**Product**
A benchtop screw fastening robot with two heads and two work tables. It picks up small screws, carries them to the product and drives them to a set torque.

**Who needs it, and why**
- Small electronics assemblers, who buy through dealers and look after their own machines.
- One operator must be able to load one table while the other runs.
- Mid-priced: cost matters, but so does steady running. We plan 300 a year.

**Work**
- Screws M1 to M3, up to 12 mm long and 0.9 N m. The first customers use M1.6 pan heads.
- Screws must feed themselves from a loose fill.
- Travel per station: 300 mm across, 300 mm front to rear, 100 mm vertically.
- Screw positions anywhere in an area 140 mm wide and 130 mm deep on each table, with both stations running.
- 800 mm/s horizontally and 300 mm/s vertically.
- Return to a taught point within 0.02 mm.
- 5 kg of fixture and work on each table; 3 kg of extra tooling on each vertical slide.

**Place**
- Stands on a bench, within 1,100 mm wide, 900 mm deep and 1,000 mm high, moving parts and cords included.
- No more than 150 kg.
- 220 V single phase, rated 500 W; shop air at 4 to 6 bar.
- Clean, dry indoor workshop.

**Safety and service**
- An emergency stop at each station. A stop or power cut must hold the vertical slides up and release the air pressure.
- Guarding round the work area is settled at each installation.
- The customer's technician changes the screw size and worn parts with hand tools.

---

**Two stations under one bridge**

The speeds and the two payloads set the layout. I put a head at 6 kg, so with 3 kg of tooling 9 kg runs sideways. A table with its saddle and guide blocks is about 1.5 kg, so 6.5 kg moves with the work.

A bridge that travels over fixed tables would carry both heads, about 27 kg. With 85 N of drive it gains 3.1 m/s² and needs 102 mm to reach 800 mm/s, a third of the stroke. It would also tie both stations to one front-to-rear position. I fix the bridge and move the tables. Each table gains 85/6.5 = 13 m/s² and is at speed in 24 mm, and it comes forward to the operator.

Both heads share two rails on the bridge. Their bits can travel from 5 to 305 mm from the middle, but the heads are too wide to be there together: buffers between the carriages meet with the bits 164 mm apart. Strokes that never overlap would start at 82 mm, push each end out by 77 mm and turn the 780 mm base into one of 934 mm. I keep the overlap and leave it to the controller to keep one head aside.

The deck is 12 mm steel, about 31 kg after its openings. Aluminium would save some 20 kg, but the weight steadies the machine when the tables start. Steel of 20 mm would add 21 kg and take my 130 kg estimate past the limit. The seats for both table beds and both uprights are milled into the deck in one set-up, so the axes' squareness starts from one piece.

The uprights are hollow, 30 x 100 mm and 321 mm tall. One head pulling with 85 N sways the pair by Fh³/24EI, about 0.01 mm, with I = 1.8 x 10⁵ mm⁴ each. The beam is a 92 mm high channel. Even with both loaded heads in the middle, 177 N over 716 mm, it bends less than 0.013 mm. An open channel also twists under heads that hang in front of it; how much is to be tested, and may call for a stiffer back.

**Belts, and what they must pull**

A ball screw of 10 mm lead would have to turn at 4,800 rpm for 800 mm/s, where a stepper has little torque left. A 20-tooth, 3 mm pitch pulley moves 60 mm a turn and needs only 800 rpm. X and Y therefore use closed-loop 57 mm steppers and toothed belts 15 mm wide; Z takes the same kind of drive with a 9 mm belt. A torque of 1.2 N m at the 9.55 mm pitch radius gives 125 N; I count on 85 N at speed. The price is resolution: 4,000 counts a turn make 0.015 mm each, and the encoder doesn't see the belt stretch.

The vertical slide weighs 1.9 kg, or 4.9 kg with tooling: 48 N. Its motor gives 80 N running, which leaves 6.5 m/s² upward. A belt doesn't hold itself, so the motor has a 2 N m power-off brake, worth 209 N at the belt.

Each X carriage runs on four 12 mm guide blocks. Two 15 mm guides with a pulley between them would need about 91 mm, and the beam has 84 mm between its lips. The screwdriver's reaction, 66 N when its own spring and the suction tip's are at the end of their float, acts 150 mm in front of the rails and puts 183 N on each rail, shared by two blocks. That is small for this size.

At full speed a loaded head carries ½ x 9 x 0.8² = 2.9 J. Three 10 mm polyurethane buffers meet it at the outer end and one of 15 mm at the inner end.

The table housings stand only 30 mm over the shell, because their beds are sunk through it and their motors hang inside the base.

**Getting an M1.6 screw to its hole**

Blowing screws through a hose is faster, but a 3 mm long screw with a 3.2 mm head can tumble on the way. I pick each screw from a bought feeder by vacuum. The suction tip slides on a spring of about 6 N, more than the vacuum's pull of under 4.5 N, so the vacuum doesn't draw it in.

The bit advances 50 mm into the tip, pushed by a 16 mm air cylinder. With its 5 mm through rod the cylinder gives 181 mm² x 0.5 MPa = 90 N. That is too much for an M1, so the push goes through a 3 N/mm spring with 8 mm of preload: 24 N, rising to 48 N over 8 mm of float, plus about 8 N of driver weight. At 4 bar the cylinder still gives 73 N. Two sensors tell that the driver is up, and that it is fully down with the spring out, so a screw left well proud is noticed.

A 100 W servo turns the bit directly. It gives 0.32 N m continuously and 0.95 N m at its peak, which is needed only as the screw seats.

**Making three hundred a year**

Beds, beam and uprights have constant sections and run to between 150 and 390 m a year for each section, enough to pay for extrusion dies. Rail seats, shoulders, openings and holes are machined afterwards. Carriages, saddles and tables are milled aluminium. Most covers are laser-cut and bent sheet, since press tools wouldn't pay. The hood is one 1.5 mm steel blank with welded corners. Nozzle parts are turned: stainless steel for the sleeve and tip, nickel-plated bronze for the nose in which the tip slides.

**Wires, air and putting it together**

The drives and supplies are screwed to the 12 mm aluminium floor plate, which spreads their heat; a rear fan moves air over them. One loom per station climbs inside its upright, runs through the beam and reaches the head by a chain with 30 x 16 mm of room. It ends in two plugs on a junction board and an air hose in a push-in fitting, so a head can be taken off without rewiring. Either stop button drops the motor supply, closes the Z brakes and vents both cylinders.

Assembly goes upward: floor and electrics, deck with uprights, table units, beam, Z units, heads, looms. The hood comes from the bench with its keys and buzzers wired, and slides on from the front. Two wings behind the uprights come off for service. To change a bit, the nose, tip and spring come off first, then two set screws are loosened.

**Against the brief**

- Loading and feeding: met. The tables move independently, and the bought feeders take M1 to M5 screws in bulk.
- Travel: met, 300 x 300 x 100 mm. The inner end needs the other bit over 159 mm out.
- Screw area: met. Bits between 82 and 243 mm from the middle are always free of the other head, which gives 161 mm across against 140; the table is 150 mm deep against 130.
- Speeds: to be tested under load; the motors turn at 800 and 300 rpm.
- 0.02 mm: to be tested, and my main doubt. It leaves little more than one encoder count. If it fails, the slides need their own scales.
- Payloads: met on drive force, 48 N against 80 N on the vertical slide.
- Screws: the 0.95 N m peak leaves 6% over 0.9 N m, to be tested. High-tensile M3 may need a larger driver. Set torque isn't shown for M1: the O-ring's drag on the bit must be measured. Only M1.6 tooling is designed; every other size needs its own tip, bit and feeder nest.
- Screw length: met. The raised tip is 17 mm above the nest, for 12 mm screws.
- Size: met. About 960 of 1,100 mm over the feeder cords, 801 of 900 mm to the pressure gauge, and 923 of 1,000 mm with the driver raised and the head in its top holes. The mains plug and its cord have 155 mm behind the rear panel.
- Mass: 130 kg estimated, to be weighed.
- Supply: 220 V met; 500 W to be tested, because the motor supply alone is rated at 600 W; the controller may have to cap the drives.
- Air: met for the cylinder at both ends of the range, with 73 N against 48 N at 4 bar; the vacuum at 4 bar is to be tested and may need a larger ejector.
- Stops: the brakes hold the slides, 209 N against 48 N, with response to be tested. A power cut closes them too and vents the air. A vented driver may sink 50 mm, but its bit ends 1 mm inside the tip.
- Service with hand tools: met. Keys, spanners and pliers free the bits, tips, belts and idlers.
- Steady running: not shown; belt life and misfeeds need a long run.
- Price: not costed; 300 a year must be quoted.

Three weak spots remain. The feeders stand so close that a lowered head can't use the outer 19 mm of a table, which carries only the fixture. The heads depend on the controller to stay apart; the buffers between them are a last resort, too small for the 5.8 J of two loaded heads that meet at full speed. That stays open: before release they must grow, or a switch must stop the drives first. Block wipers and sheet covers are the only seals on the guides, which suits a clean workshop and no worse.

design.py (build123d, millimetres) builds the pieces and their assembly, and ends with product, the parts list, where each made piece names the folder of its shop programs. Its other words: bodies: what moves as one, the first standing still; joins: how the copies of a body hold; joints: a tree, each at 0 in the pose drawn; stops: copies that meet at the end of a range; couples: gears, screws, belts and cables; springs: their two ends; order: each copy with the way it comes from, and how far; show: about six seconds of the product at work; carries: the load of its use; yearly: how many are made in a year; spec: the ratings, loads, sizes and flows of such a product; drives: what moves each axis; tools: tool points with their payload; harnesses: wires and cables with their ends, holds and runs, cut to length. Part 1 of 5:

FILE: design.py
"""Benchtop screw fastening robot: one bridge, two heads, two tables, two feeders."""
import math
from contextlib import contextmanager
from itertools import pairwise

from build123d import *


SIDES = {"left": -1, "right": 1}

# Threads
PITCH = {3: 0.5, 4: 0.7, 5: 0.8, 6: 1.0, 8: 1.25}
CLEAR = {3: 3.4, 4: 4.5, 5: 5.5, 6: 6.6, 8: 9.0}
COUNTERBORE = {3: 6.2, 4: 7.8, 5: 9.5, 6: 11.0}
HEX_KEY = {3: 2.5, 4: 3, 5: 4, 6: 5, 8: 6}
SMALL_HEX_KEY = {3: 2, 4: 2.5, 5: 3, 6: 4}
DOWEL_PRESS, DOWEL_SLIP = 5.98, 6.02
CLINCH_HOLE, STUD_HOLE, GROMMET_HOLE = 4.2, 4.05, 6.5  # self-clinching M3 nuts and standoffs, M4 studs

# Base shell
BASE_W, BASE_D = 780, 745
SKIRT_Z, SHELL_Z = 12, 166
SHELL_T, THIN, SHELL_R, SEAM = 1.5, 1, 12, 0.3  # covers too long or limp to tumble have their cut edges broken by hand before coating, but are drawn square
HOOK, HOOK_R = 7.5, 0.8  # the side walls' return under the floor plate
PANEL_LEAN, PANEL_LIP, HOOD_D = 30, 10, 99
PANEL_L = (SHELL_Z - SKIRT_Z - PANEL_LIP) / math.cos(math.radians(PANEL_LEAN))
KNEE_Y = PANEL_L * math.sin(math.radians(PANEL_LEAN))
ROOT_GAP, KNEE_RELIEF, LIP_RELIEF, LIP_TAB = 0.2, 1.2, 0.6, 28  # the hood's welded corners
SCREEN, SCREEN_CUT, SCREEN_V = (200, 146), (192, 136), 87
BUTTON_X, BUTTON_V, BUTTON_D = (158, 196, 234, 272), 92, 19
BUZZER_X, STOP_X, STOP_V, STOP_D = 120, 310, 131, 22
ROCKER_V, ROCKER_CUT = 54, (22, 28)
HOOD_EARTH_AT, WELD_FLANGE = (350, 90), (5.5, 1)
SHELL_SCREW_X, SHELL_SCREW_EDGE = 334, 9
REAR_WING_SCREWS_Y, CENTRE_SCREWS_Y = (514, 620), (520, 726)
RESTS, REST_D = [(-100, 310), (100, 310)], 16

# Frame
FLOOR_Z, FLOOR_T, FLOOR_NOSE, POST, POST_L = 14, 12, 6, 30, 114.5
DECK_T, DECK_SEAT, DECK_SEAT_R, Y_WAY_D = 12, 0.5, 25, 24
FRAME_W, FRAME_D = 776, BASE_D - SHELL_T
POST_Z = FLOOR_Z + FLOOR_T
UNDER_DECK = POST_Z + POST_L
DECK_TOP = UNDER_DECK + DECK_T
DECK_Z = DECK_TOP - DECK_SEAT
SHELL_POST = round(SHELL_Z - SHELL_T - DECK_TOP)
POST_X = (FRAME_W - POST) / 2
POSTS_Y = (HOOD_D + POST / 2, 400, FRAME_D - POST / 2)
REAR_SCREWS_Z = (40, 84)
FEET = [(x, y) for x in (-320, 320) for y in (80, 712)]

# Electrics on the floor plate
UNIT_FLANGE = 4
DRIVE, DRIVE_X, DRIVE_HOLES = (118, 76, 34), 255, 110
DRIVE_Y = {"spindle": 190, "Z": 280, "X": 370, "Y": 540}
DRIVE_PORTS = {"signal": -38, "power": -14, "encoder": 13, "motor": 37}
CARD, CARD_Y, CARD_POST, BOARD_T = (220, 160), 270, 6, 1.6
CARD_HOLES = [(x, y) for x in (-104, 0, 104) for y in (-74, 74)] + [(-72, 0), (72, 0)]
MOTOR_SUPPLY, MOTOR_SUPPLY_AT, MOTOR_SUPPLY_HOLES = (124, 225, 41), (-80, 545), [(x, y) for x in (-68, 68) for y in (-75, 75)]
LOGIC_SUPPLY, LOGIC_SUPPLY_AT, LOGIC_SUPPLY_HOLES = (97, 99, 30), (60, 590), [(x, 0) for x in (-54, 54)]
RELAY, RELAY_AT, RELAY_HOLES = (76, 50, 40), (60, 455), 88
CONTACTOR, CONTACTOR_AT = (76, 36, 48), (60, 508)
DUMP_VALVE, DUMP_VALVE_AT, DUMP_VALVE_HOLES, DUMP_PORT = (36, 40, 40), (290, 622), 48, 6
FLOOR_EARTHS, EARTH_POST, RING_T = {"floor": (140, 630), "floor front": (300, 136)}, 10, 0.8

# Rear panel
INLET_AT, FAN_AT, REGULATOR_AT, SERIAL_AT = (110, 95), (-50, 82), (290, 100), (25, 120)
PANEL_EARTH_AT = (148, 100)
FAN, FAN_T, FAN_HOLES, INLET_CUT, INLET_HOLES = 80, 25, 71.5, (28, 32), 38

# Belt drives: HTD 3M, 20 teeth; NEMA 23 motor face
TEETH, BELT_PITCH, PULLEY_R, FLANGE_D, BELT_BACK = 20, 3, 9.2, 22, 1.2
WIDE_BELT, NARROW_BELT, BELT_LIFT, WEB = 15, 9, 3, 6
MOTOR, MOTOR_HOLES, MOTOR_PILOT, MOTOR_SHAFT, MOTOR_FLANGE = 57, 47.14, 38.1, 8, 5
MOTOR_L, BRAKE_MOTOR_L, MOTOR_SOCKETS = 76, 98, {"motor": -25, "encoder": -64}
BEARING_BORE, BEARING_D, BEARING_W = 5, 13, 4  # 695
IDLER_BORE, BEARING_SEAT = 11, 12.99
SLACK, TENSION, DRAW_Z = 6, 1.5, -2.7  # the idler's way toward the motor and away from it; height of its draw hole
PIN_NECK_D, PIN_FLATS, PIN_NECK_L, PIN_TAIL = 8, 5.3, 5, 13
CLAMP_L, CLAMP_Y, CLAMP_BRIDGE, BELT_SQUEEZE, TOOTH_GAP = 14, (-3, 13), 6, 0.15, (1.7, 1.2)
CLAMP_SCREWS, PAD_SCREW = [(-4.2, 3), (4.2, 3)], [(0, CLAMP_Y[0], -CLAMP_BRIDGE / 2)]
FLAG_SCREWS, FLAG_SCREW_Z, FLAG_REACH, SENSOR_HOLES = (-7.5, -14), 3.5, 7, 19
BUFFER_D, BUFFER_H = 10, 12
CENTRE_BUFFER_D, CENTRE_BUFFER_H = 15, 15

# Profile guides: rail width and height, hole pitch, screw, metal under its head, block width, height and gap, its holes' spacing and depth
MGN12 = dict(w=12, h=8, pitch=25, m=3, seat=3.5, block=27, top=13, gap=3, across=20, deep=3.5)
EG15 = dict(w=15, h=12.5, pitch=60, m=4, seat=7.2, block=34, top=24, gap=4.5, across=26, deep=6)
SHORT_BLOCK, LONG_BLOCK, Y_BLOCK = (35, 15), (45, 20), (57, 26)  # length, hole spacing
DATUM_W, DATUM_H = 3, 1.5  # the milled shoulder that a master rail lies against

# Y units; their x runs from front to rear
Y_TRAVEL, Y_UNIT_X, Y_MID = 300, 167, 352
Y_BED_W, Y_BED_H, Y_WALL, Y_TOP, Y_COVER_T, Y_LIP = 114, 28, 6, 44, 2, 8
Y_BED = (HOOD_D - Y_MID, 391)
Y_RAIL_L = Y_TRAVEL + 2 * Y_BLOCK[0]
Y_BELT_AT, Y_IDLER, Y_MOTOR = -30, -222, 348
Y_SENSOR_AT, RISER_H = 35, 11
Y_STOP, Y_STOP_SCREWS, Y_BUFFERS = (20, 30, 25), [(-5, 0), (5, 0)], [(-10, 18), (10, 18)]
Y_STOP_X = (Y_RAIL_L + Y_STOP[0]) / 2 + BUFFER_H
Y_BED_SCREWS = [(x, y) for x in (-180, 280) for y in (-30, 30)]
Y_DOWELS, Y_DATUM_L = [(-150, 30), (250, 30)], Y_RAIL_L - 10
Y_END_SEAT, Y_END_SEAT_R = (19, 103), 6
STIFFENER, GLIDE, GLIDE_AT = (614, 96, 3), (90, 10, 1), 43
Y_END_T, Y_FRONT_SCREWS, Y_TOP_SCREWS, Y_SIDE_SCREW_Z = 12, (36, 23), 46, 19
SADDLE_L, SADDLE_W, SADDLE_T, SADDLE_H, SADDLE_EAR = 100, 144, 7, 20, 13
LIP_GROOVE = (7, 3)
TABLE, TABLE_T, TABLE_SHIFT = (150, 190), 10, 16
TABLE_SCREWS = [(x, y * (SADDLE_W - SADDLE_EAR) / 2) for x in (-30, 30) for y in (-1, 1)]
TABLE_SUNK, TABLE_THREAD, FIXTURE_HOLES = 5.4, 6.5, (-80, -30, 30, 80)
Y_SENSOR = -(Y_TRAVEL + SADDLE_L) / 2 - FLAG_REACH

# Uprights and bridge
UPRIGHT, UPRIGHT_Y = (30, 100), 555
UPRIGHT_HOLES, DUCT = (-42, -12, 39), (-4, 31)
BEAM_Z, BEAM_H, BEAM_SEAT_Y, BEAM_REAR, BEAM_LIP = 519, 92, 518, 85.5, 12
UPRIGHT_L = BEAM_Z - BEAM_H / 2 - DECK_Z
GROOVE_W, GROOVE_D, BEAM_FLANGE = 28, 11, 6
X_TRAVEL, X_HOME = 300, 325
HEAD_INSET = 20  # from its carriage, so that a head at home clears the feeder and a key reaches the belt clamp
HEAD_X = {"left": -105, "right": 112}
RAIL_SPREAD, X_MOTOR, X_IDLER, X_CLAMP = 27, 29, 375.5, 27
X_RAIL_L = 2 * (X_HOME + SHORT_BLOCK[0])
X_RAIL_SCREWS = (-350, *range(-325, 326, 50), 350)
CARRIAGE_T, SUNK, X_CARRIAGE, X_CARRIAGE_W, X_EAR, X_EAR_H = 8, 3, (-40, 36), 108, 13, 15
X_REBATE_W, X_REBATE_D = 9, 1  # behind each ear, so that the lower one passes the upright
X_SENSOR = X_HOME + X_CARRIAGE[1] + FLAG_REACH
STRIKER, STRIKER_Y, STRIKER_SCREWS = (18, (-3.5, 12.5), 18), 50, [(-4.5, 0), (4.5, 0)]
STRIKER_X = X_CARRIAGE[1] - STRIKER[0] / 2
CENTRE_STOP_L = 2 * (X_HOME - X_TRAVEL + X_CARRIAGE[1] - STRIKER[0] - CENTRE_BUFFER_H)
CENTRE_STOP_Y, CENTRE_STOP_W, CENTRE_STOP_H, CENTRE_STOP_SCREWS = 514, (-8, 18), 18, [(-16, 11), (16, 11)]
END_STOP, END_STOP_Y, END_STOP_RELIEF, X_BUFFERS = (14, (-9.5, 28.5)), -32, (18, 12), (-33, -21, -9)
CENTRE_STOP_SEAT, END_STOP_SEAT = 5.5, 16.5  # metal under their screws' heads
END_STOP_X = X_HOME + X_CARRIAGE[1] + BUFFER_H + END_STOP[0] / 2
BUMPER_POST = 50  # with their buffers, two of these keep the bits 164 apart
FASCIA_H, FASCIA_T, FASCIA_POST = 80, 3, 23
FASCIA_X, FASCIA_Y = 378, 22
FASCIA_SCREWS = [(x, y) for x in (-FASCIA_X, FASCIA_X) for y in (-FASCIA_Y, FASCIA_Y)]
CAP_T, CAP_SCREWS = 2, [(y, -7.5) for y in (-38, 38)]
BACK_SCREWS = [(x, y * (BEAM_H - BEAM_FLANGE) / 2) for x in (-340, -130, 130, 340) for y in (-1, 1)]
MIST_FILTER_AT, MIST_FILTER_HOLES = (175, 548), 31

CHAIN_W, CHAIN_H, CHAIN_R, CHAIN_Y, CHAIN_PITCH = 40, 20, 45, 580, 20
CHAIN_ROOM, CHAIN_END_L = (30, 16), 22
CHAIN_FIXED, CHAIN_MOVING, CHAIN_STRAIGHT = 122, 2, 300
CHAIN_SCREWS = [(-11, -9), (-11, 9)]
ENTRY_X, ENTRY_HOOD_L = (45, 99), 198
ENTRY_HOOD_SCREWS = [(x, -32) for x in (-75, 75)]

# Z units; their x runs upward
Z_TRAVEL, Z_MID, Z_RAISED, Z_SEAT_Y = 100, 524, 46, 449
Z_BED, Z_BED_W, Z_BED_D, Z_END_T, Z_COVER_AT = (-112, 149), 80, 41, 8, 23
Z_RAIL_L = Z_TRAVEL + LONG_BLOCK[0]
Z_IDLER, Z_MOTOR = -98, 118
Z_MOUNT = [(x, y * (X_CARRIAGE_W - X_EAR) / 2) for x in (-14, 14) for y in (-1, 1)]
Z_DOWELS = [(0, y) for _, y in Z_MOUNT[:2]]
Z_END_SCREWS, Z_COVER_SCREWS = [(y, z) for y in (-37, 37) for z in (-4, -37)], 24
Z_CARRIAGE, Z_EAR, Z_EAR_H, Z_EAR_DROP, Z_SUNK = (56, 100), 9.5, 15, 6, 5
Z_CLAMP_SUNK = BELT_LIFT + NARROW_BELT + CLAMP_BRIDGE - MGN12["top"]
GUARD, GUARD_SCREWS = (27, 29, 18), [(0, -23), (0, 23)]
BOX_W, BOX_D, BOX_H, BOX_T = Z_BED_W - 2 * WEB, 66, 73, 2
Z_ROOM, Z_WINDOW, Z_WINDOW_R = BOX_W + 0.2, (76, Z_BED[1] + 10), 7
BOX_SCREWS, BOX_STUDS = [(-12, -22), (-12, -58)], [(x, -37) for x in (-14, 14)]
MOTOR_COVER_X, MOTOR_COVER_H, MOTOR_COVER_FLANGES = 58, 81, (23, 14)
MOTOR_COVER_SCREWS, VENT, VENTS_Z = [(14, -50), (48, -50)], (16, 4), (-66, -51.5, -37)
BRACKET_W, BRACKET_D, BRACKET_Z = 84, 58, 590
LOOM_TIE, LOOM_WAY = (70, -7), (0.34, -0.94)
BOARD_COVER_H, BOARD_COVER_TAB, BOARD_COVER_SCREWS = 47, (44, 14), [(-15, -8), (15, -8)]
LOOM_SLOT, LOOM_SLOT_END = (8, 23), 10
HEAD_BOARD, HEAD_BOARD_AT, HEAD_BOARD_POST, HEAD_BOARD_HOLES = (54, 48), (3, 27), 8, [(-7, -17), (-7, 17), (22.5, 17)]
HEAD_BOARD_PEGS = [(-22.3, 11.65), (-22.3, 16.35), (22.3, 6)]
FILTER_AT, FILTER_L, FILTER_LEAN = {"left": (-145, 440, 597), "right": (138, 415, 548)}, 40, 30
TUBE_WAY = {"left": [(25, 504, 590), (-42, 512, 595), (-92, 497, 636), (-135, 465, 634)], "right": [(70, 504, 581), (120, 455, 588)]}
MANIFOLD, MANIFOLD_AT = (10, 46, 56), (27, -38)
VALVE_PORTS, VALVE_MOUTH, EJECTOR_PORT = (-5, 5), 12.5, (5.5, -4, -35)
GASKET_W, GASKET_T, GASKET_SEAT = 6, 1, 0.8  # squeezed by a fifth
EXHAUSTS = (-7.5, 7.5)
MANIFOLD_SCREWS, VALVE_Y, VALVE_SCREWS = [(0, -22), (0, 22)], -13, [(-5, -14), (5, 14)]

# Heads
PLATE_Y, PLATE_T, PLATE_W, TONGUE_W = 414, 8, 100, 48
PLATE_Z = Z_MID + Z_RAISED - Z_EAR_DROP
PLATE_TOP, PLATE_FOOT, TONGUE_FOOT = 29, -101, -204
HEIGHT_HOLES, HEIGHT_PITCH = 45, 19
PLATE_KEY = (Z_CARRIAGE[1] - 2 * Z_EAR - 0.06, 1)
DRIVER_RAIL_L, DRIVER_RAIL_AT, ADVANCE, CUSHION = 145, -76, 50, 8
BIT_Y, SHELF_Z, SHELF_T, SHELF_W = 368, 411, 20, 44
SLIDE_H, SLIDE_BLOCK_AT, SHELF_SCREWS = 52, 28, [(x, 5.5) for x in (-12.5, 12.5)]
SLIDE_SENSORS, SLIDE_SENSOR, SLIDE_SENSOR_TAB = {"down": (-18, 30), "up": (18, 30)}, (8, (-3.5, 19.5), 7.5), 3.5
SLIDE_TARGETS = [(x, SHELF_Z - PLATE_Z + y + lift) for (x, y), lift in zip(SLIDE_SENSORS.values(), (11, ADVANCE + 17))]
SHELF_BACK = PLATE_Y - MGN12["top"] - CARRIAGE_T - BIT_Y
SERVO, SERVO_L, SERVO_PCD, SERVO_PILOT = 40, 78, 46, 30  # 40 mm servo flange
CYLINDER_AT, CYLINDER_Z, CYLINDER_D, CYLINDER_L, ROD_D = (32, 17), 577, 18, 149, 5
CYLINDER_NOSE, CYLINDER_BRACKET_T, CYLINDER_BRACKET_SCREWS = 12, 7, [(x, 8) for x in (-11, 13)]
PORT_TURN, ELBOW_H = 30, 9.5
LUG_T, CUSHION_L, PUSH_ROD_Z = 14, 34, 459
ARM_Z, ARM_T, ARM_SCREWS = 360, 12, 15
BIT_D, BIT_L, BIT_Z, COUPLING_Z = 5, 90, 316, 392
BLADE_D, BLADE_L = 2, 17
SLEEVE_D, SLEEVE_NECK, SLEEVE_L, NECK_L, PORT_Z = 18, 12, 22, 28, -10
TIP_L, TIP_FLOAT, TIP_SPRING_L, SPRING_SEAT = 30, 8, 23, 8
CUSHION_SPRING, TIP_SPRING = (11, 1.3), (8, 0.7)  # outside, wire
LUG_BORE, ARM_BORE, PORT_FLAT, ROD_THREAD, STOP_WASHER = 6.3, 12.5, 0.8, 9, 2
CAP_FLATS, NOSE_FLATS = (14, 5), (13, 6)  # across, length
STEM_STEP, STEM_END, CAP_H = CUSHION - CUSHION_L, -CUSHION_L - LUG_T, NECK_L - ARM_T + 2
TIP_STOP = SPRING_SEAT - TIP_SPRING_L + TIP_FLOAT

# Turned pieces of the heads, as (diameter, height)
PUSH_ROD_SHAPE = [(0, 12), (11, 12), (12, 11.5), (12, 0), (8, 0), (8, STEM_STEP), (6, STEM_STEP), (6, STEM_END), (5, STEM_END),
                  (5, STEM_END - 9.9), (3.8, STEM_END - 10.5), (0, STEM_END - 10.5)]
COUPLING_SHAPE = [(BIT_D + 0.62, 0), (14, 0), (15, 0.5), (15, 26.5), (14, 27), (MOTOR_SHAFT + 0.62, 27), (MOTOR_SHAFT + 0.02, 26.7), (MOTOR_SHAFT + 0.02, 14), (BIT_D + 0.02, 14), (BIT_D + 0.02, 0.3)]
SLEEVE_SHAPE = [(12, -SLEEVE_L), (SLEEVE_D - 2, -SLEEVE_L), (SLEEVE_D, 1 - SLEEVE_L), (SLEEVE_D, 0), (SLEEVE_NECK, 0), (SLEEVE_NECK, NECK_L - 3.6), (10.6, NECK_L - 2.9), (10.6, NECK_L),
                (7.6, NECK_L), (7.6, NECK_L - 1.8), (BIT_D + 0.2, NECK_L - 1.8), (BIT_D + 0.2, SPRING_SEAT), (8.5, SPRING_SEAT), (8.5, TIP_STOP), (11, TIP_STOP), (11, 7 - SLEEVE_L), (12, 7 - SLEEVE_L)]
CAP_SHAPE = [(12, 0), (15, 0), (16, 0.5), (16, CAP_H - 1), (14, CAP_H), (BIT_D + 0.5, CAP_H), (BIT_D + 0.5, CAP_H - 1.8), (11, CAP_H - 1.8), (11, CAP_H - 3.5), (12, CAP_H - 3.5)]
NOSE_SHAPE = [(7.2, -7), (9, -7), (15, -3), (15, 0), (10.6, 0), (10.6, 1.6), (12, 1.6), (12, 4.4), (10.8, 5), (7.2, 5)]
TIP_SHAPE = [(3.6, 0), (4.4, 0), (4.6, 5), (7.15, 12), (7.15, TIP_L - 2), (10, TIP_L - 2), (10, TIP_L), (5.6, TIP_L), (5.6, 11.2), (2.7, 10.3), (2.7, 1.8), (3.3, 1.8), (3.3, 0.3)]

# Feeders; the controller keeps a lowered head clear of their noses, so the outer 19 mm of a table carries only the fixture
FEEDER, FEEDER_X, FEEDER_Z, FEEDER_STEP, PLINTH_H = (188, 123, 148), 267, 218, (70, 79), 27
FEEDER_SCREWS, NEST_X, NEST_D = [(x, y) for x in (25, 165) for y in (-45, 45)], 12, 1.8
FEEDER_SHELF_T, ANGLE, ANGLE_T, ANGLE_L, CORD_D = 12, 40, 6, UPRIGHT[1], 4
ANGLES_Y, ANGLE_HOLE, ANGLE_DROP, GLAND_ROOM = (UPRIGHT_HOLES[0], UPRIGHT_HOLES[2]), 27, -20, 19

X, Y, Z = Vector(1, 0, 0), Vector(0, 1, 0), Vector(0, 0, 1)
CUT = Mode.SUBTRACT
ON_BASE = (Align.CENTER, Align.CENTER, Align.MIN)


# ---------------------------------------------------------------- Features

def span(size):
    return sorted(size) if isinstance(size, tuple) else (-size / 2, size / 2)


def grid(dx, dy, at=(0, 0)):
    return [(at[0] + i * dx / 2, at[1] + j * dy / 2) for i in (-1, 1) for j in (-1, 1)]


def on_x(x, points):
    return [(x, y, z) for y, z in points]


def on_y(y, points):
    return [(x, y, z) for x, z in points]


def on_z(z, points):
    return [(x, y, z) for x, y in points]


def block(x, y, z, mode=Mode.ADD, r=0, about=Axis.Z):
    """A pad or pocket; each size is a centred width or a (from, to) pair, and r rounds the edges along one axis."""
    spans = [span(s) for s in (x, y, z)]
    with BuildPart() as pad:
        with Locations(tuple((a + b) / 2 for a, b in spans)):
            Box(*(b - a for a, b in spans))
        if r:
            fillet(pad.edges().filter_by(about), r)
    add(pad.part, mode=mode)


def boss(d, length, points=((0, 0, 0),), way=Z, mode=Mode.ADD):
    with Locations(*(Plane(p, z_dir=way) for p in points)):
        Cylinder(d / 2, length, align=ON_BASE, mode=mode)


def holes(d, depth, points=((0, 0, 0),), way=Z):
    boss(d, depth, points, way, CUT)


def turned(profile, points=((0, 0, 0),), way=Z, mode=Mode.ADD):
    """A revolved feature from (diameter, height) pairs."""
    with BuildPart() as body:
        with BuildSketch(Plane.XZ):
            Polygon(*((d / 2, z) for d, z in profile), align=None)
        revolve(axis=Axis.Z)
    with Locations(*(Plane(p, z_dir=way) for p in points)):
        add(body.part, mode=mode)


def tapped(m, depth, points, way):
    """Blind threads, with the tap drill running 2.5 pitches further."""
    core, floor = round(m - PITCH[m], 1), depth + 2.5 * PITCH[m]
    turned([(0, 0), (m, 0), (m, depth), (core, depth), (core, floor), (0, floor + 0.18 * core)], points, way, CUT)


def countersunk(m, depth, points, way):
    turned([(0, 0), (2.24 * m, 0), (CLEAR[m], (2.24 * m - CLEAR[m]) / 2), (CLEAR[m], depth), (0, depth)], points, way, CUT)


def counterbored(m, depth, sunk, points, way):
    turned([(0, 0), (COUNTERBORE[m], 0), (COUNTERBORE[m], sunk), (CLEAR[m], sunk), (CLEAR[m], depth), (0, depth)], points, way, CUT)


def hexagon(flats, z, mode=Mode.ADD):
    with BuildSketch(Plane.XY.offset(min(z))) as face:
        RegularPolygon(flats / 2, 6, major_radius=False)
    extrude(face.sketch, abs(z[1] - z[0]), mode=mode)


def spanner_flats(across, z):
    for s in (-1, 1):
        block((s * across / 2, s * across), across, z, CUT)


def profile(corners, axis, size, mode=Mode.ADD):
    """Extrudes an outline along X (corners are y, z), Y (x, z) or Z (x, y); a third number rounds that corner."""
    start, end = span(size)
    plane = Plane.YZ.offset(start) if axis == X else Plane.XZ.offset(-start) if axis == Y else Plane.XY.offset(start)
    with BuildSketch(plane) as face:
        Polygon(*(c[:2] for c in corners), align=None)
        for c in corners:
            if len(c) > 2:
                fillet(face.vertices().sort_by_distance((c[0], c[1], 0))[0], c[2])
    extrude(face.sketch, end - start, dir=axis, mode=mode)


def symmetric(half):
    """An outline from its half on the positive side."""
    return half + [(-c[0], *c[1:]) for c in reversed(half)]


def folded(path, t, axis, size):
    """Sheet of thickness t on the left of the path; each corner carries its inside bend radius."""
    ways = [Vector(b[0] - a[0], b[1] - a[1]).normalized() for a, b in zip(path, path[1:])]
    near, far = [], []
    for p, a, b in zip(path, ways[:1] + ways, ways + ways[-1:]):
        shift = Z.cross(a + b) * (t / (1 + a.dot(b)))
        radii = [(p[2] + t,), (p[2],)][::1 if a.cross(b).Z > 0 else -1] if len(p) > 2 else [(), ()]
        near.append((p[0], p[1], *radii[0]))
        far.append((p[0] + shift.X, p[1] + shift.Y, *radii[1]))
    profile(near + far[::-1], axis, size)


def slots(length, width, depth, points, way=Z, along=X):
    with BuildSketch(*(Plane(p, x_dir=along, z_dir=way) for p in points)) as face:
        SlotOverall(length, width)
    extrude(face.sketch, depth, dir=way, mode=CUT)


def rail_holes(guide, length):
    count = int((length - 15) // guide["pitch"]) + 1
    return [(k - (count - 1) / 2) * guide["pitch"] for k in range(count)]


def drive_seats(motor, idler, y, floor, end):
    """The motor's pilot bore and the idler's slot in the web of a bed; the fitter tensions the belt with an M3 screw through the bed's end."""
    away = math.copysign(1, idler - motor)
    holes(MOTOR_PILOT + 0.05, WEB - floor, [(motor, y, floor - WEB)])
    slots(SLACK + TENSION + PIN_NECK_D + 2.5, CLEAR[5], WEB, [(idler + away * (TENSION - SLACK) / 2, y, floor - WEB)])
    holes(CLEAR[3], abs(end - idler), [(idler, y, floor + DRAW_Z)], away * X)


def datum(guide, y, length):
    """The shoulder beside a master rail; a second rail is lined up by running the carriage along."""
    edge = y - guide["w"] / 2
    block(length, (edge - DATUM_W, edge), (0, DATUM_H))


def sensor_screws(x, y):
    return [(x, y + s * SENSOR_HOLES / 2) for s in (-1, 1)]


# ---------------------------------------------------------------- Standard parts

def shank(m, length):
    return [(m, 0.12 * m - length), (0.76 * m, -length), (0, -length)]


def make_cap_screw(m, length):
    head = {3: 5.5, 4: 7, 5: 8.5, 6: 10, 8: 13}[m]
    with BuildPart() as screw:
        turned([(0, m), (0.9 * head, m), (head, 0.9 * m), (head, 0), (m, 0), *shank(m, length)])
        hexagon(HEX_KEY[m], (0.45 * m, m), CUT)
    return screw.part


def make_button_screw(m, length):
    with BuildPart() as screw:
        with BuildSketch(Plane.XZ):
            with BuildLine():
                Polyline((0.95 * m, 0.08 * m), (0.95 * m, 0), (m / 2, 0), *((d / 2, z) for d, z in shank(m, length)), (0, 0.55 * m), (0.42 * m, 0.55 * m))
                RadiusArc((0.42 * m, 0.55 * m), (0.95 * m, 0.08 * m), m)
            make_face()
        revolve(axis=Axis.Z)
        hexagon(SMALL_HEX_KEY[m], (0.2 * m, 0.55 * m), CUT)
    return screw.part


def make_countersunk_screw(m, length):
    with BuildPart() as screw:
        turned([(0, 0), (2.24 * m, 0), (m, -0.62 * m), *shank(m, length)])
        hexagon(SMALL_HEX_KEY[m], (-0.44 * m, 0), CUT)
    return screw.part


def make_set_screw(m, length):
    with BuildPart() as screw:
        turned([(0, 0), (m, 0), *shank(m, length)])
        hexagon(m / 2, (-0.45 * m, 0), CUT)
    return screw.part


def make_nut(m, flats, height):
    with BuildPart() as nut:
        hexagon(flats, (0, height))
        turned([(m, 0), (0.98 * flats, 0), (1.2 * flats, 0.06 * flats), (1.2 * flats, height - 0.06 * flats), (0.98 * flats, height), (m, height)], mode=Mode.INTERSECT)
    return nut.part


def make_lock_nut(m, flats, height, top):
    with BuildPart() as nut:
        add(make_nut(m, flats, height))
        turned([(m, height), (0.94 * flats, height), (0.8 * flats, top), (m, top)])
    return nut.part


def make_clinch_nut():
    with BuildPart() as nut:
        turned([(3, -0.9), (CLINCH_HOLE, -0.9), (CLINCH_HOLE, 0), (6.3, 0), (6.3, 1.5), (3, 1.5)])
    return nut.part


def make_ring(bore, outside, height):
    with BuildPart() as ring:
        boss(outside, height)
        holes(bore, height)
    return ring.part


def make_dowel():
    with BuildPart() as pin:
        turned([(0, 0), (4.8, 0), (6, 0.6), (6, 11.4), (4.8, 12), (0, 12)])
    return pin.part


def make_e_clip():
    with BuildPart() as clip:
        boss(7, 0.6)
        holes(3.2, 0.6)
        block((0, 4), 2.6, (0, 0.6), CUT)
    return clip.part


def make_o_ring(bore, cord):
    with BuildPart() as ring:
        Torus((bore + cord) / 2, cord / 2)
    return ring.part


def make_stud(length):
    with BuildPart() as stud:
        turned([(0, 0), (4, 0), (4, length - 0.5), (3.1, length), (0, length)])
    return stud.part


def make_weld_stud(length):
    d, h = WELD_FLANGE
    with BuildPart() as stud:
        add(make_stud(length))
        boss(d, h)
    return stud.part


def make_grommet():
    with BuildPart() as grommet:
        turned([(4.5, -1), (8, -1), (8, 0), (GROMMET_HOLE, 0), (GROMMET_HOLE, 5), (GROMMET_HOLE - 1, 5.5), (4.5, 5.5)])
    return grommet.part


def make_hexagon_post(length, m=4, flats=7, deep=9):
    with BuildPart() as post:
        hexagon(flats, (0, length))
        boss(m, 6, way=-Z)
        holes(m, deep, [(0, 0, length)], -Z)
    return post.part


def make_rest():
    with BuildPart() as rest:
        turned([(0, 0), (REST_D, 0), (REST_D - 3, SHELL_POST), (0, SHELL_POST)])
    return rest.part


def make_gland():
    with BuildPart() as gland:
        turned([(0, -8), (12, -8), (12, 5.5), (16.8, 5.5), (16.8, 16), (12, 22), (0, 22)])
        hexagon(15, (0, 3.5))
        holes(CORD_D, 22)
        holes(8, 16, [(0, 0, -8)])
    return gland.part


def make_foot():
    with BuildPart() as foot:
        turned([(0, -FLOOR_Z), (34, -FLOOR_Z), (40, 0), (8, 0), (8, 12), (0, 12)])
    return foot.part


def make_buffer(d, height):
    with BuildPart() as buffer:
        turned([(0, height), (d - 1, height), (d, height - 0.5), (d, 0), (4, 0), *shank(4, 5)])
    return buffer.part


def rail_section(guide, play=0):
    w, h = guide["w"] / 2 + play, guide["h"] + play
    race = guide["h"] - 2.5
    return symmetric([(w, 0), (w, race - 1), (w - 1, race), (w, race + 1), (w, h)])


def make_rail(guide, length):
    with BuildPart() as rail:
        profile(rail_section(guide), X, length)
        counterbored(guide["m"], guide["h"], guide["h"] - guide["seat"], [(x, 0, guide["h"]) for x in rail_holes(guide, length)], -Z)
    return rail.part


def make_guide_block(guide, size):
    length, spacing = size
    with BuildPart() as runner:
        block(length - 13, guide["block"], (guide["gap"], guide["top"]))
        block(length, guide["block"] - 1, (guide["gap"], guide["top"] - 0.5))  # end caps and wipers
        profile(rail_section(guide, 0.03), X, length, CUT)
        holes(guide["m"], guide["deep"], on_z(guide["top"], grid(spacing, guide["across"])), -Z)
    return runner.part


def make_stepper(length, stack):
    """Closed-loop stepper, its face on z = 0: flange, stator, the brake where there is one, and the encoder cap."""
    with BuildPart() as motor:
        block(MOTOR, MOTOR, (-stack, 0), r=4)
        for x, y in grid(1, 1):
            block((x * 38, x * 70), (y * 38, y * 70), (-stack, -MOTOR_FLANGE), CUT, r=4)
        profile(symmetric([(12, -28), (28, -12), (28, 12), (12, 28)]), Z, (-length, 17 - length))
        boss(54, length - stack - 17, [(0, 0, -stack)], -Z)
        boss(MOTOR_PILOT, 1.6)
        for z in MOTOR_SOCKETS.values() if length == MOTOR_L else ():
            block((0, MOTOR / 2 + 2), 18, (z - 4, z + 4))
            block((MOTOR / 2 - 4, MOTOR), 16, (z - 3, z + 3), CUT)
        holes(CLEAR[4], MOTOR_FLANGE, on_z(0, grid(MOTOR_HOLES, MOTOR_HOLES)), -Z)
        turned([(0, 1.6), (8.06, 1.6), (8.06, -9.95), (31, -9.95), (31, -42.05), (8.06, -42.05), (8.06, -70), (0, -70)], mode=CUT)
    return motor.part


def make_stepper_rotor():
    with BuildPart() as rotor:
        turned([(0, 21), (7, 21), (MOTOR_SHAFT, 20.5), (MOTOR_SHAFT, -10), (30, -10), (30, -42), (MOTOR_SHAFT, -42), (MOTOR_SHAFT, -68), (0, -68)])
        block((3.5, 5), 8, (2, 21), CUT)
    return rotor.part


def toothed_rim(belt, z):
    """Teeth and flanges for a belt whose lower edge is at z."""
    with BuildSketch(Plane.XY.offset(z - 0.5)) as teeth:
        Circle(PULLEY_R)
        with PolarLocations(PULLEY_R - 0.3, TEETH, 180 / TEETH):
            Circle(0.95, mode=CUT)
    extrude(teeth.sketch, belt + 1)
    boss(FLANGE_D, 1, [(0, 0, z - 1.5), (0, 0, z + belt + 0.5)])


def make_pulley(belt):
    """Flanged pulley; z = 0 is the belt's lower edge."""
    with BuildPart() as pulley:
        toothed_rim(belt, 0)
        boss(17, 5.5, [(0, 0, -7)])
        holes(MOTOR_SHAFT, belt + 9, [(0, 0, -7)])
        holes(3, 9, [(0, 0, -4.2)], X)
    return pulley.part


def make_belt(centres, width):
    with BuildPart() as belt:
        with BuildSketch():  # the corded back without its teeth
            SlotCenterToCenter(centres, 2 * (PULLEY_R + BELT_BACK))
            SlotCenterToCenter(centres, 2 * PULLEY_R, mode=CUT)
        extrude(amount=width)
    return belt.part


def make_home_sensor():
    with BuildPart() as sensor:
        block(7, SENSOR_HOLES + 7, (0, 3), r=3)
        block(7, 13, (0, 12))
        block(7, 5, (4, 12), CUT)
        holes(CLEAR[3], 3, on_z(0, sensor_screws(0, 0)))
    return sensor.part


# ---------------------------------------------------------------- Pieces that all belt axes share

def make_idler(belt):
    """Toothed like the motor's pulley, with a bearing seat at each end; z = 0 is its lower face."""
    h = belt + 3
    half = [(0, 0), (BEARING_SEAT + 0.6, 0), (BEARING_SEAT, 0.3), (BEARING_SEAT, BEARING_W), (IDLER_BORE, BEARING_W)]
    with BuildPart() as idler:
        toothed_rim(belt, 1.5)
        turned(half + [(d, h - z) for d, z in reversed(half)], mode=CUT)
    return idler.part


def idler_pin_shape(belt):
    top = BELT_LIFT + belt + 1.5
    return [(0, -PIN_TAIL), (3.8, -PIN_TAIL), (5, 0.6 - PIN_TAIL), (5, -PIN_NECK_L), (PIN_NECK_D, -PIN_NECK_L), (PIN_NECK_D, 0),
            (11, 0), (11, 1.2), (7, 1.2), (7, 1.5), (BEARING_BORE, 1.5), (BEARING_BORE, top),
            (3.2, top), (3.2, top + 0.7), (BEARING_BORE, top + 0.7), (BEARING_BORE, top + 1.5), (BEARING_BORE - 0.6, top + 1.8), (0, top + 1.8)]


def make_idler_pin(belt):
    """Stands on the bed's web, with its M5 tail through the slot; flats keep it from turning, and the cross thread takes the draw screw."""
    with BuildPart() as pin:
        turned(idler_pin_shape(belt))
        for s in (-1, 1):
            block(PIN_NECK_D, (s * PIN_FLATS / 2, s * PIN_NECK_D), (-PIN_TAIL, 0), CUT)
        holes(3, PIN_NECK_D, [(-PIN_NECK_D / 2, 0, DRAW_Z)], X)
    return pin.part


def make_belt_clamp(belt):
    """Hangs under a carriage; its gaps, at the HTD 3M pitch, are a little narrower than the belt's teeth."""
    h, (gap, deep) = belt + CLAMP_BRIDGE, TOOTH_GAP
    with BuildPart() as clamp:
        block(CLAMP_L, (CLAMP_Y[0], PULLEY_R), (-h, 0))
        slots(2 * belt + gap, gap, deep, [((k + 0.5) * BELT_PITCH, PULLEY_R, -h) for k in range(-3, 3)], -Y, Z)
        holes(CLEAR[3], PULLEY_R - CLAMP_Y[0], PAD_SCREW, Y)
        tapped(3, 8, on_z(0, CLAMP_SCREWS), -Z)
    return clamp.part


def make_belt_pad(belt):
    """Drawn down on its heel, it squeezes the belt into the clamp's teeth."""
    with BuildPart() as pad:
        block(CLAMP_L, (PULLEY_R + BELT_BACK - BELT_SQUEEZE, CLAMP_Y[1]), (-belt - CLAMP_BRIDGE, 0))
        block(CLAMP_L, (PULLEY_R, CLAMP_Y[1]), (0.2 - CLAMP_BRIDGE, 0))
        holes(3, CLAMP_Y[1] - CLAMP_Y[0], PAD_SCREW, Y)
    return pad.part


def make_flag():
    with BuildPart() as flag:
        folded([(FLAG_REACH + 3, 0.5), (0, 0.5, 1), (0, FLAG_SCREWS[1] - 4)], THIN, Z, (-4.5, 7))
        block((-1, 5), 40, (-5, 0), CUT)
        holes(CLEAR[3], 1, [(0, y, FLAG_SCREW_Z) for y in FLAG_SCREWS], X)
    return flag.part


# ---------------------------------------------------------------- Frames of the sub-assemblies

def frame_at(origin, x_dir=X, z_dir=Z):
    return Location(Plane(origin, x_dir=x_dir, z_dir=z_dir))


def point(frame, *at):
    return [round(v, 3) for v in (frame * Pos(*at)).position]


def direction(frame, way):
    return [round(v, 6) for v in (frame * Pos(way)).position - frame.position]


PANEL = Pos(0, 0, SKIRT_Z + PANEL_LIP) * Rot(90 - PANEL_LEAN, 0, 0)
BRIDGE = frame_at((0, BEAM_SEAT_Y, BEAM_Z), X, -Y)
Y_FRAME = {side: frame_at((s * Y_UNIT_X, Y_MID, DECK_Z + WEB), Y) for side, s in SIDES.items()}
X_FRAME = {"left": BRIDGE * Rot(0, 0, 180), "right": BRIDGE}
Z_FRAME = {side: frame_at((x, Z_SEAT_Y, Z_MID), Z, -Y) for side, x in HEAD_X.items()}
BOX_FRAME = {side: Pos(x, Z_SEAT_Y + Z_BED_D, Z_MID + Z_BED[1] + Z_END_T) for side, x in HEAD_X.items()}
OUTWARD = {"left": Rot(0, 0, 180), "right": Rot(0, 0, 0)}
POSTS = [(s * POST_X, y) for s in (-1, 1) for y in POSTS_Y]
WING_Y = UPRIGHT_Y - UPRIGHT[1] / 2
Y_SEAT, UPRIGHT_SEAT = [Y_UNIT_X + x for x in span(Y_BED_W + 2)], POST_X - UPRIGHT[0] / 2 - 1
SHELL_SCREWS = [(s * SHELL_SCREW_X, y) for s in (-1, 1) for y in (HOOD_D + SHELL_SCREW_EDGE, WING_Y - SHELL_SCREW_EDGE, *REAR_WING_SCREWS_Y)] + [(0, y) for y in CENTRE_SCREWS_Y]
FLOOR_UNITS = {"Motor supply": (MOTOR_SUPPLY_AT, MOTOR_SUPPLY_HOLES), "Logic supply": (LOGIC_SUPPLY_AT, LOGIC_SUPPLY_HOLES),
               "Safety relay": (RELAY_AT, [(x, 0) for x in span(RELAY_HOLES)]), "Contactor": (CONTACTOR_AT, [(x, 0) for x in span(RELAY_HOLES)]),
               "Dump valve": (DUMP_VALVE_AT, [(x, 0) for x in span(DUMP_VALVE_HOLES)])}


# ---------------------------------------------------------------- Base

def make_floor_plate():
    """The drives and supplies are screwed straight to it, and it spreads their heat."""
    with BuildPart() as plate:
        profile(symmetric([(FRAME_W / 2, FLOOR_NOSE, SHELL_R), (FRAME_W / 2, FRAME_D - 0.5, 2)]), Z, (0, FLOOR_T))
        countersunk(6, FLOOR_T, on_z(0, POSTS), Z)
        holes(8, FLOOR_T, on_z(0, FEET))
        holes(4, FLOOR_T, [(s * DRIVE_X + x, y, 0) for s in (-1, 1) for x in span(DRIVE_HOLES) for y in DRIVE_Y.values()])
        holes(4, FLOOR_T, [(at[0] + x, at[1] + y, 0) for at, pattern in FLOOR_UNITS.values() for x, y in pattern])
        holes(4, FLOOR_T, on_z(0, FLOOR_EARTHS.values()))
        holes(3, FLOOR_T, [(x, CARD_Y + y, 0) for x, y in CARD_HOLES])
    return plate.part


def make_post():
    with BuildPart() as post:
        block(POST, POST, (0, POST_L))
        tapped(6, 15, [(0, 0, 0)], Z)
        tapped(6, 15, [(0, 0, POST_L)], -Z)
        tapped(4, 10, [(POST / 2, 0, z) for z in REAR_SCREWS_Z], -X)
    return post.part


def make_deck_plate():
    """The machine's bed: the seats of the Y beds and the uprights are faced in one set-up, and the jig for their screw and dowel holes stands on them."""
    with BuildPart() as plate:
        block(FRAME_W, (HOOD_D + 0.5, FRAME_D - 0.5), (-DECK_T, 0), r=2)
        block(SCREEN[0] + 6, (HOOD_D - 20, HOOD_D + 18), (-DECK_T, 0), CUT, r=8)
        block(180, (160, 490), (-DECK_T, 0), CUT, r=20)  # hand holes
        block(180, (550, 700), (-DECK_T, 0), CUT, r=20)
        for side, s in SIDES.items():
            unit = Pos(0, 0, -DECK_Z - WEB) * Y_FRAME[side]
            block(tuple(s * x for x in Y_SEAT), (0, BASE_D), (-DECK_SEAT, 0), CUT)
            block((s * UPRIGHT_SEAT, s * BASE_W), (WING_Y - DECK_SEAT_R, WING_Y + UPRIGHT[1] + DECK_SEAT_R), (-DECK_SEAT, 0), CUT, r=DECK_SEAT_R)
            block((s * 235, s * 325), (150, 480), (-DECK_T, 0), CUT, r=20)
            x, y, _ = point(unit, Y_MOTOR, Y_BELT_AT)
            block((x - 31, x + 31), (y - 31, y + 31), (-DECK_T, 0), CUT, r=6)
            block((s * (POST_X - 30), s * (POST_X + 30)), (UPRIGHT_Y + DUCT[0], UPRIGHT_Y + DUCT[1] - 3), (-DECK_T, 0), CUT, r=6)  # loom into the upright
            holes(Y_WAY_D, DECK_T, [point(unit, Y_IDLER, Y_BELT_AT), point(unit, Y_SENSOR, Y_SENSOR_AT)], -Z)
            holes(5, DECK_T, [point(unit, *p) for p in Y_BED_SCREWS], -Z)
            holes(DOWEL_PRESS, DECK_T, [point(unit, *p) for p in Y_DOWELS], -Z)
            holes(CLEAR[8], DECK_T, [(s * POST_X, UPRIGHT_Y + y, 0) for y in UPRIGHT_HOLES[::2]], -Z)
            holes(DOWEL_SLIP, DECK_T, [(s * POST_X, UPRIGHT_Y + UPRIGHT_HOLES[1], 0)], -Z)
        holes(CLEAR[8], DECK_T, [(x, CARD_Y + y, 0) for x, y in CARD_HOLES if x and y], -Z)  # for the key on the card's corner screws
        holes(CLEAR[6], DECK_T, on_z(0, POSTS), -Z)
        holes(4, DECK_T, on_z(0, SHELL_SCREWS), -Z)
    return plate.part


def make_control_card():
    with BuildPart() as board:
        block(*CARD, (0, BOARD_T))
        holes(3.2, BOARD_T, on_z(0, CARD_HOLES))
    return board.part


def shoulder(depth, length, width=SHELL_R, hooked=False):
    """A strip on z = 0 that rounds over into the right side wall, which may end in a return under the floor plate."""
    half = BASE_W / 2
    foot = [(half - HOOK, -depth), (half, -depth, HOOK_R)] if hooked else [(half, -depth)]
    with BuildPart() as flange:
        folded([*foot, (half, 0, SHELL_R - SHELL_T), (0, 0)], SHELL_T, Y, length)
        split(bisect_by=Plane.YZ.offset(half - width))
    return flange.part


def make_hood():
    """Top, sloping front, lip and both sides from one blank; the mitres of its rounded corners are TIG welded and dressed flush before painting."""
    lip, beds = SKIRT_Z + PANEL_LIP, [Y_UNIT_X + x for x in span(Y_BED_W + 2 * SEAM)]
    knee, toe = (math.tan(math.radians(bend / 2)) for bend in (90 - PANEL_LEAN, PANEL_LEAN))
    upper_weld = [(KNEE_Y - knee, SHELL_Z + 1), (KNEE_Y + SHELL_R * knee, SHELL_Z - SHELL_R), (KNEE_Y + SHELL_R * knee, SKIRT_Z)]
    lower_weld = [(LIP_TAB, SKIRT_Z), (LIP_TAB, lip - SHELL_R * toe), (SHELL_R, lip - SHELL_R * toe), (-1, lip + toe)]
    with BuildPart() as wall:
        add(Pos(0, 0, SHELL_Z) * shoulder(SHELL_Z - SKIRT_Z, (KNEE_Y + KNEE_RELIEF, WING_Y - SEAM), hooked=True))
        profile([(y + ROOT_GAP, z) for y, z in upper_weld] + [(0, 0)], X, 2 * BASE_W, CUT)
    with BuildPart() as cheek:
        add(PANEL * shoulder(HOOD_D, (LIP_RELIEF, PANEL_L - KNEE_RELIEF)))
        profile(upper_weld + lower_weld, X, 2 * BASE_W, Mode.INTERSECT)
    with BuildPart() as tab:
        add(Rot(90, 0, 0) * shoulder(LIP_TAB - ROOT_GAP, (SKIRT_Z, lip - LIP_RELIEF)))
        profile([(y, z - ROOT_GAP) for y, z in lower_weld] + [(-1, 0)], X, 2 * BASE_W, Mode.INTERSECT)
    with BuildPart() as hood:  # the welds' root gaps without their filler
        folded([(BASE_D, SHELL_Z), (KNEE_Y, SHELL_Z, SHELL_T), (0, lip, SHELL_T), (0, SKIRT_Z)], SHELL_T, X, (0, BASE_W / 2 - SHELL_R))
        add([wall.part, cheek.part, tab.part])
        block(tuple(beds), (HOOD_D - SEAM, BASE_D), (DECK_Z, SHELL_Z), CUT)
        block((Y_UNIT_X, BASE_W / 2), (WING_Y - SEAM, BASE_D), (DECK_Z, SHELL_Z), CUT)
        mirror(about=Plane.YZ)
        holes(CLEAR[4], SHELL_T, on_z(SHELL_Z, SHELL_SCREWS), -Z)
        with BuildSketch(Plane(PANEL)):
            with Locations((0, SCREEN_V)):
                RectangleRounded(*SCREEN_CUT, 1)
            with Locations((STOP_X, ROCKER_V)):
                Rectangle(*ROCKER_CUT)
            with Locations([(s * x, BUTTON_V) for s in (-1, 1) for x in BUTTON_X]):
                Circle((BUTTON_D + 0.3) / 2)
            with Locations([(s * x, v) for s in (-1, 1) for x, v in ((BUZZER_X, BUTTON_V), (STOP_X, STOP_V))]):
                Circle((STOP_D + 0.3) / 2)  # IEC 60947-5-1
        extrude(amount=-SHELL_T, mode=CUT)
    return hood.part


def make_rear_wing(s):
    """Service cover behind the upright."""
    with BuildPart() as sheet:
        add(shoulder(SHELL_Z - SKIRT_Z, (SEAM, BASE_D - WING_Y), (BASE_W - Y_BED_W) / 2 - Y_UNIT_X - SEAM, hooked=True))
        block((POST_X - UPRIGHT[0] / 2 - 0.5, BASE_W), (0, UPRIGHT[1] + 0.5), (-SHELL_R - 1, 1), CUT)
        holes(CLEAR[4], SHELL_T, [(SHELL_SCREW_X, y - WING_Y, 0) for y in REAR_WING_SCREWS_Y], -Z)
        if s < 0:
            mirror(about=Plane.YZ, mode=Mode.REPLACE)
    return sheet.part

def make_rear_panel():
    t, half = SHELL_T, BASE_W / 2 - SHELL_T - SEAM
    with BuildPart() as sheet:
        profile(symmetric([(half, FLOOR_Z, 2), (half, SHELL_Z - t - SEAM, SHELL_R - t)]), Y, (0, t))
        holes(CLEAR[4], t, [(s * POST_X, 0, POST_Z + z) for s in (-1, 1) for z in REAR_SCREWS_Z], Y)
        holes(CLEAR[4], t, on_y(0, grid(FAN_HOLES, FAN_HOLES, FAN_AT)), Y)
        for k in range(-4, 5):
            slots(2 * round(math.sqrt(38 ** 2 - (8 * k) ** 2)), 5, t, [(FAN_AT[0] + 8 * k, 0, FAN_AT[1])], Y, Z)
        slots(70, 5, t, [(x + 10 * k, 0, FAN_AT[1]) for x in (-320, 165) for k in range(8)], Y, Z)
        for (x, z), (w, h), spacing in ((INLET_AT, INLET_CUT, INLET_HOLES), (SERIAL_AT, (19, 11), 25)):  # IEC 60320 C14; D-sub 9
            block((x - w / 2, x + w / 2), (0, t), (z - h / 2, z + h / 2), CUT, r=2, about=Axis.Y)
            holes(CLEAR[3], t, [(x + k * spacing / 2, 0, z) for k in (-1, 1)], Y)
        holes(14, t, on_y(0, [REGULATOR_AT]), Y)
        holes(STUD_HOLE, t, on_y(0, [PANEL_EARTH_AT]), Y)
        holes(CLEAR[4], t, [(REGULATOR_AT[0] + k * 14, 0, REGULATOR_AT[1]) for k in (-1, 1)], Y)
    return sheet.part


# ---------------------------------------------------------------- Controls

def make_touch_screen():
    with BuildPart() as screen:
        block(*SCREEN, (0, 6), r=5)
        chamfer(screen.faces().sort_by(Axis.Z)[-1].edges(), 1.5)
        block(186, (-47, 53), (5.5, 6), CUT, r=2)  # the touch film lies sunk in the bezel
        block(155, (-41, 47), (4, 6), CUT)
        block(SCREEN_CUT[0] - 1, SCREEN_CUT[1] - 1, (-26, 0), r=3)
        for s in (-1, 1):
            block((s * 82, s * 100), 100, (-26, -8), CUT)
        holes(4, 7, on_z(-8, grid(178, 80)))
    return screen.part


def make_screen_glass():
    with BuildPart() as glass:
        block(155, (-41, 47), (4, 5))
    return glass.part


def make_screen_clamp():
    with BuildPart() as clamp:
        block((-6, 12), 94, (-3, 0))
        block((8, 12), 94, (0, 8 - SHELL_T))
        holes(CLEAR[4], 3, [(0, y, -3) for y in (-40, 40)])
    return clamp.part


def make_push_button():
    with BuildPart() as button:
        turned([(0, 2), (14, 2), (14, 1), (15, 1), (15, 2), (19, 2), (22, 0.5), (22, 0), (BUTTON_D, 0), (BUTTON_D, -16), (16, -16), (16, -28), (0, -28)])
    return button.part


def make_buzzer():
    with BuildPart() as buzzer:
        turned([(0, 11), (22, 11), (25, 9), (25, 6), (29, 5), (29, 0), (STOP_D, 0), (STOP_D, -18), (20, -18), (20, -38), (0, -38)])
        holes(2, 2, [(0, 0, 9)] + on_z(9, grid(9, 9)))
    return buzzer.part


def make_stop_switch():
    with BuildPart() as switch:
        turned([(0, 8), (24, 8), (26, 2), (42, 1.5), (42, 0), (STOP_D, 0), (STOP_D, -16), (21, -16), (21, -36), (0, -36)])
        holes(14, 10, [(0, 0, -2)])
    return switch.part


def make_stop_mushroom():
    with BuildPart() as knob:
        turned([(0, -2), (14, -2), (14, 12), (32, 12), (32, 21), (0, 21)])
        fillet(knob.faces().sort_by(Axis.Z)[-1].edges(), 5)
        turned([(0, 20), (12, 20), (16, 21), (0, 21)], mode=CUT)
    return knob.part


def make_rocker_switch():
    w, h = ROCKER_CUT
    with BuildPart() as switch:
        block(w + 4, h + 5, (0, 2.5), r=1.5)
        block(w - 0.2, h - 0.2, (-20, 0))
        for s in (-1, 1):  # spring catches
            profile([(s * (h / 2 - 0.5), -SHELL_T), (s * (h / 2 + 0.5), -SHELL_T), (s * (h / 2 - 0.5), -9)], X, 8)
            block(w, (s * (h / 2 - 2.5), s * (h / 2 - 1.1)), (-14, -0.5), CUT)
        block(16, 22, (-2, 2.5), CUT)
    return switch.part


def make_rocker():
    with BuildPart() as rocker:
        profile([(-11, -2), (11, -2), (11, 3), (0, 4), (-11, 7)], X, 16)
    return rocker.part


# ---------------------------------------------------------------- Bought electrics and air units

def make_drive():
    length, width, height = DRIVE
    with BuildPart() as drive:
        block(length, width, (0, UNIT_FLANGE))
        block(length - 20, width, (0, height))
        for k in range(-5, 6):  # cooling channels
            block((8 * k - 2.5, 8 * k + 2.5), width, (UNIT_FLANGE, 10), CUT)
        holes(CLEAR[4], UNIT_FLANGE, [(k * DRIVE_HOLES / 2, 0, 0) for k in (-1, 1)])
        for x in DRIVE_PORTS.values():
            block((x - 5, x + 5), 34, (height, height + 2))
    return drive.part


def make_supply(size, pattern):
    width, length, height = size
    with BuildPart() as supply:
        block(width, length, (0, height))
        block(width, (-length / 2, 16 - length / 2), (18, height), CUT)  # terminal strip
        for k in range(-4, 5):
            block((10 * k - 2, 10 * k + 2), (26 - length / 2, length / 2 - 10), (height - 1, height), CUT)
        for x, y in pattern:  # mounting feet
            block(2 * abs(x) + 12, (y - 7, y + 7), (0, UNIT_FLANGE), r=2)
        holes(CLEAR[4], UNIT_FLANGE, on_z(0, pattern))
    return supply.part


def make_relay(size):
    """Flanged case with a row of terminals along each side."""
    length, width, height = size
    with BuildPart() as relay:
        block(RELAY_HOLES + 10, 20, (0, UNIT_FLANGE), r=3)
        block(length, width, (0, height - 10))
        block(length, width - 26, (0, height))
        holes(CLEAR[4], UNIT_FLANGE, [(k * RELAY_HOLES / 2, 0, 0) for k in (-1, 1)])
    return relay.part


def make_dump_valve():
    """Without current it shuts the air supply and vents all that lies behind it."""
    width, length, height = DUMP_VALVE
    with BuildPart() as valve:
        block(DUMP_VALVE_HOLES + 12, 20, (0, UNIT_FLANGE), r=3)
        block(width, length, (0, height), r=3)
        boss(12, DUMP_PORT, [(0, length / 2, height / 2)], Y)  # inlet
        boss(12, DUMP_PORT, [(0, 0, height)])  # outlet
        boss(13, 16, [(0, -length / 2, height / 2)], -Y)  # exhaust silencer
        holes(CLEAR[4], UNIT_FLANGE, [(x, 0, 0) for x in span(DUMP_VALVE_HOLES)])
    return valve.part


def make_mains_inlet():
    with BuildPart() as inlet:
        block(INLET_HOLES + 8, INLET_CUT[1] + 4, (0, 3), r=6)
        block(INLET_CUT[0] - 0.4, INLET_CUT[1] - 0.4, (-38, 0), r=2)
        profile(symmetric([(12, -4), (12, 8), (8, 12)]), Z, (-14, 3), CUT)
        for x, y in ((-7, 2), (0, 6), (7, 2)):
            block((x - 1, x + 1), (y - 2, y + 2), (-14, 0))
        block(22, (-14, -7), (3, 4))  # fuse drawer
        holes(CLEAR[3], 3, [(k * INLET_HOLES / 2, 0, 0) for k in (-1, 1)])
    return inlet.part


def make_serial_socket():
    with BuildPart() as socket:
        block(31, 12.5, (0, 1), r=1)
        profile(symmetric([(7, -4, 2), (8.4, 4, 2)]), Z, (-6, 7))
        holes(CLEAR[3], 1, [(k * 12.5, 0, 0) for k in (-1, 1)])
    return socket.part


def make_fan():
    with BuildPart() as fan:
        block(FAN, FAN, (0, FAN_T), r=4)
        holes(FAN - 4, FAN_T)
        boss(32, FAN_T - 2)
        with Locations((0, 0, 13)):
            with PolarLocations(25, 7):
                Box(22, 1, 20, rotation=(45, 0, 0))
        block(FAN - 2, 4, (0, 2))
        block(4, FAN - 2, (0, 2))
        holes(CLEAR[4], FAN_T, on_z(0, grid(FAN_HOLES, FAN_HOLES)))
    return fan.part


def make_regulator():
    with BuildPart() as unit:
        block(40, (0, 40), 30, r=4)
        turned([(0, 52), (26, 52), (28, 30), (32, 28), (32, 15), (0, 15)], [(0, 20, 0)])
        turned([(0, -15), (32, -15), (32, -60), (22, -70), (8, -70), (8, -80), (0, -80)], [(0, 20, 0)])
        boss(36, 16, [(0, 40, 0)], Y)  # gauge
        boss(14, 18, [(20, 20, 0)], X)  # 8 mm inlet
        holes(8, 14, [(38, 20, 0)], -X)
        boss(12, 16, way=-Y)  # 6 mm outlet
        holes(4, 8, [(x, 0, 0) for x in (-14, 14)], Y)
    return unit.part


def make_tie_mount():
    with BuildPart() as mount:
        block(19, 19, (0, 1.5), r=2)
        block(8, 8, (1.5, 5))
        block(8, 5, (1.5, 3.5), CUT)
    return mount.part


# ---------------------------------------------------------------- Y units

def make_y_bed():
    """Channel whose floor is z = 0."""
    half, top = Y_BED_W / 2, Y_BED_H - WEB
    with BuildPart() as bed:
        profile(symmetric([(half, -WEB, 0.5), (half, top, 1), (half - Y_WALL, top, 1), (half - Y_WALL, 0, 0.5)]), X, Y_BED)
        datum(EG15, 0, Y_DATUM_L)
        for x in Y_BED:  # milled seats for the end blocks
            block((x - Y_END_SEAT[0], x + Y_END_SEAT[0]), Y_END_SEAT[1], (0, top), CUT, r=Y_END_SEAT_R)
        drive_seats(Y_MOTOR, Y_IDLER, Y_BELT_AT, 0, Y_BED[0])
        holes(DOWEL_SLIP, WEB, on_z(-WEB, Y_DOWELS[:1]))
        slots(9, DOWEL_SLIP, WEB, on_z(-WEB, Y_DOWELS[1:]))
        for x, y in grid(MOTOR_HOLES, MOTOR_HOLES, (Y_MOTOR, Y_BELT_AT)):
            tapped(4, 8, [(x, y, -WEB)], Z)
        holes(4, WEB, on_z(-WEB, [(x, 0) for x in rail_holes(EG15, Y_RAIL_L)] + [(s * Y_STOP_X + x, y) for s in (-1, 1) for x, y in Y_STOP_SCREWS]))
        holes(CLEAR[5], WEB, on_z(-WEB, Y_BED_SCREWS))
        holes(GROMMET_HOLE, WEB, [(Y_SENSOR, Y_SENSOR_AT, -WEB)])
        holes(3, WEB, on_z(-WEB, sensor_screws(Y_SENSOR, Y_SENSOR_AT)))
        for s in (-1, 1):
            countersunk(3, Y_WALL, [(x, s * half, Y_SIDE_SCREW_Z - WEB) for x in (Y_BED[0] + Y_END_T / 2, Y_BED[1] - Y_END_T / 2)], -s * Y)
    return bed.part
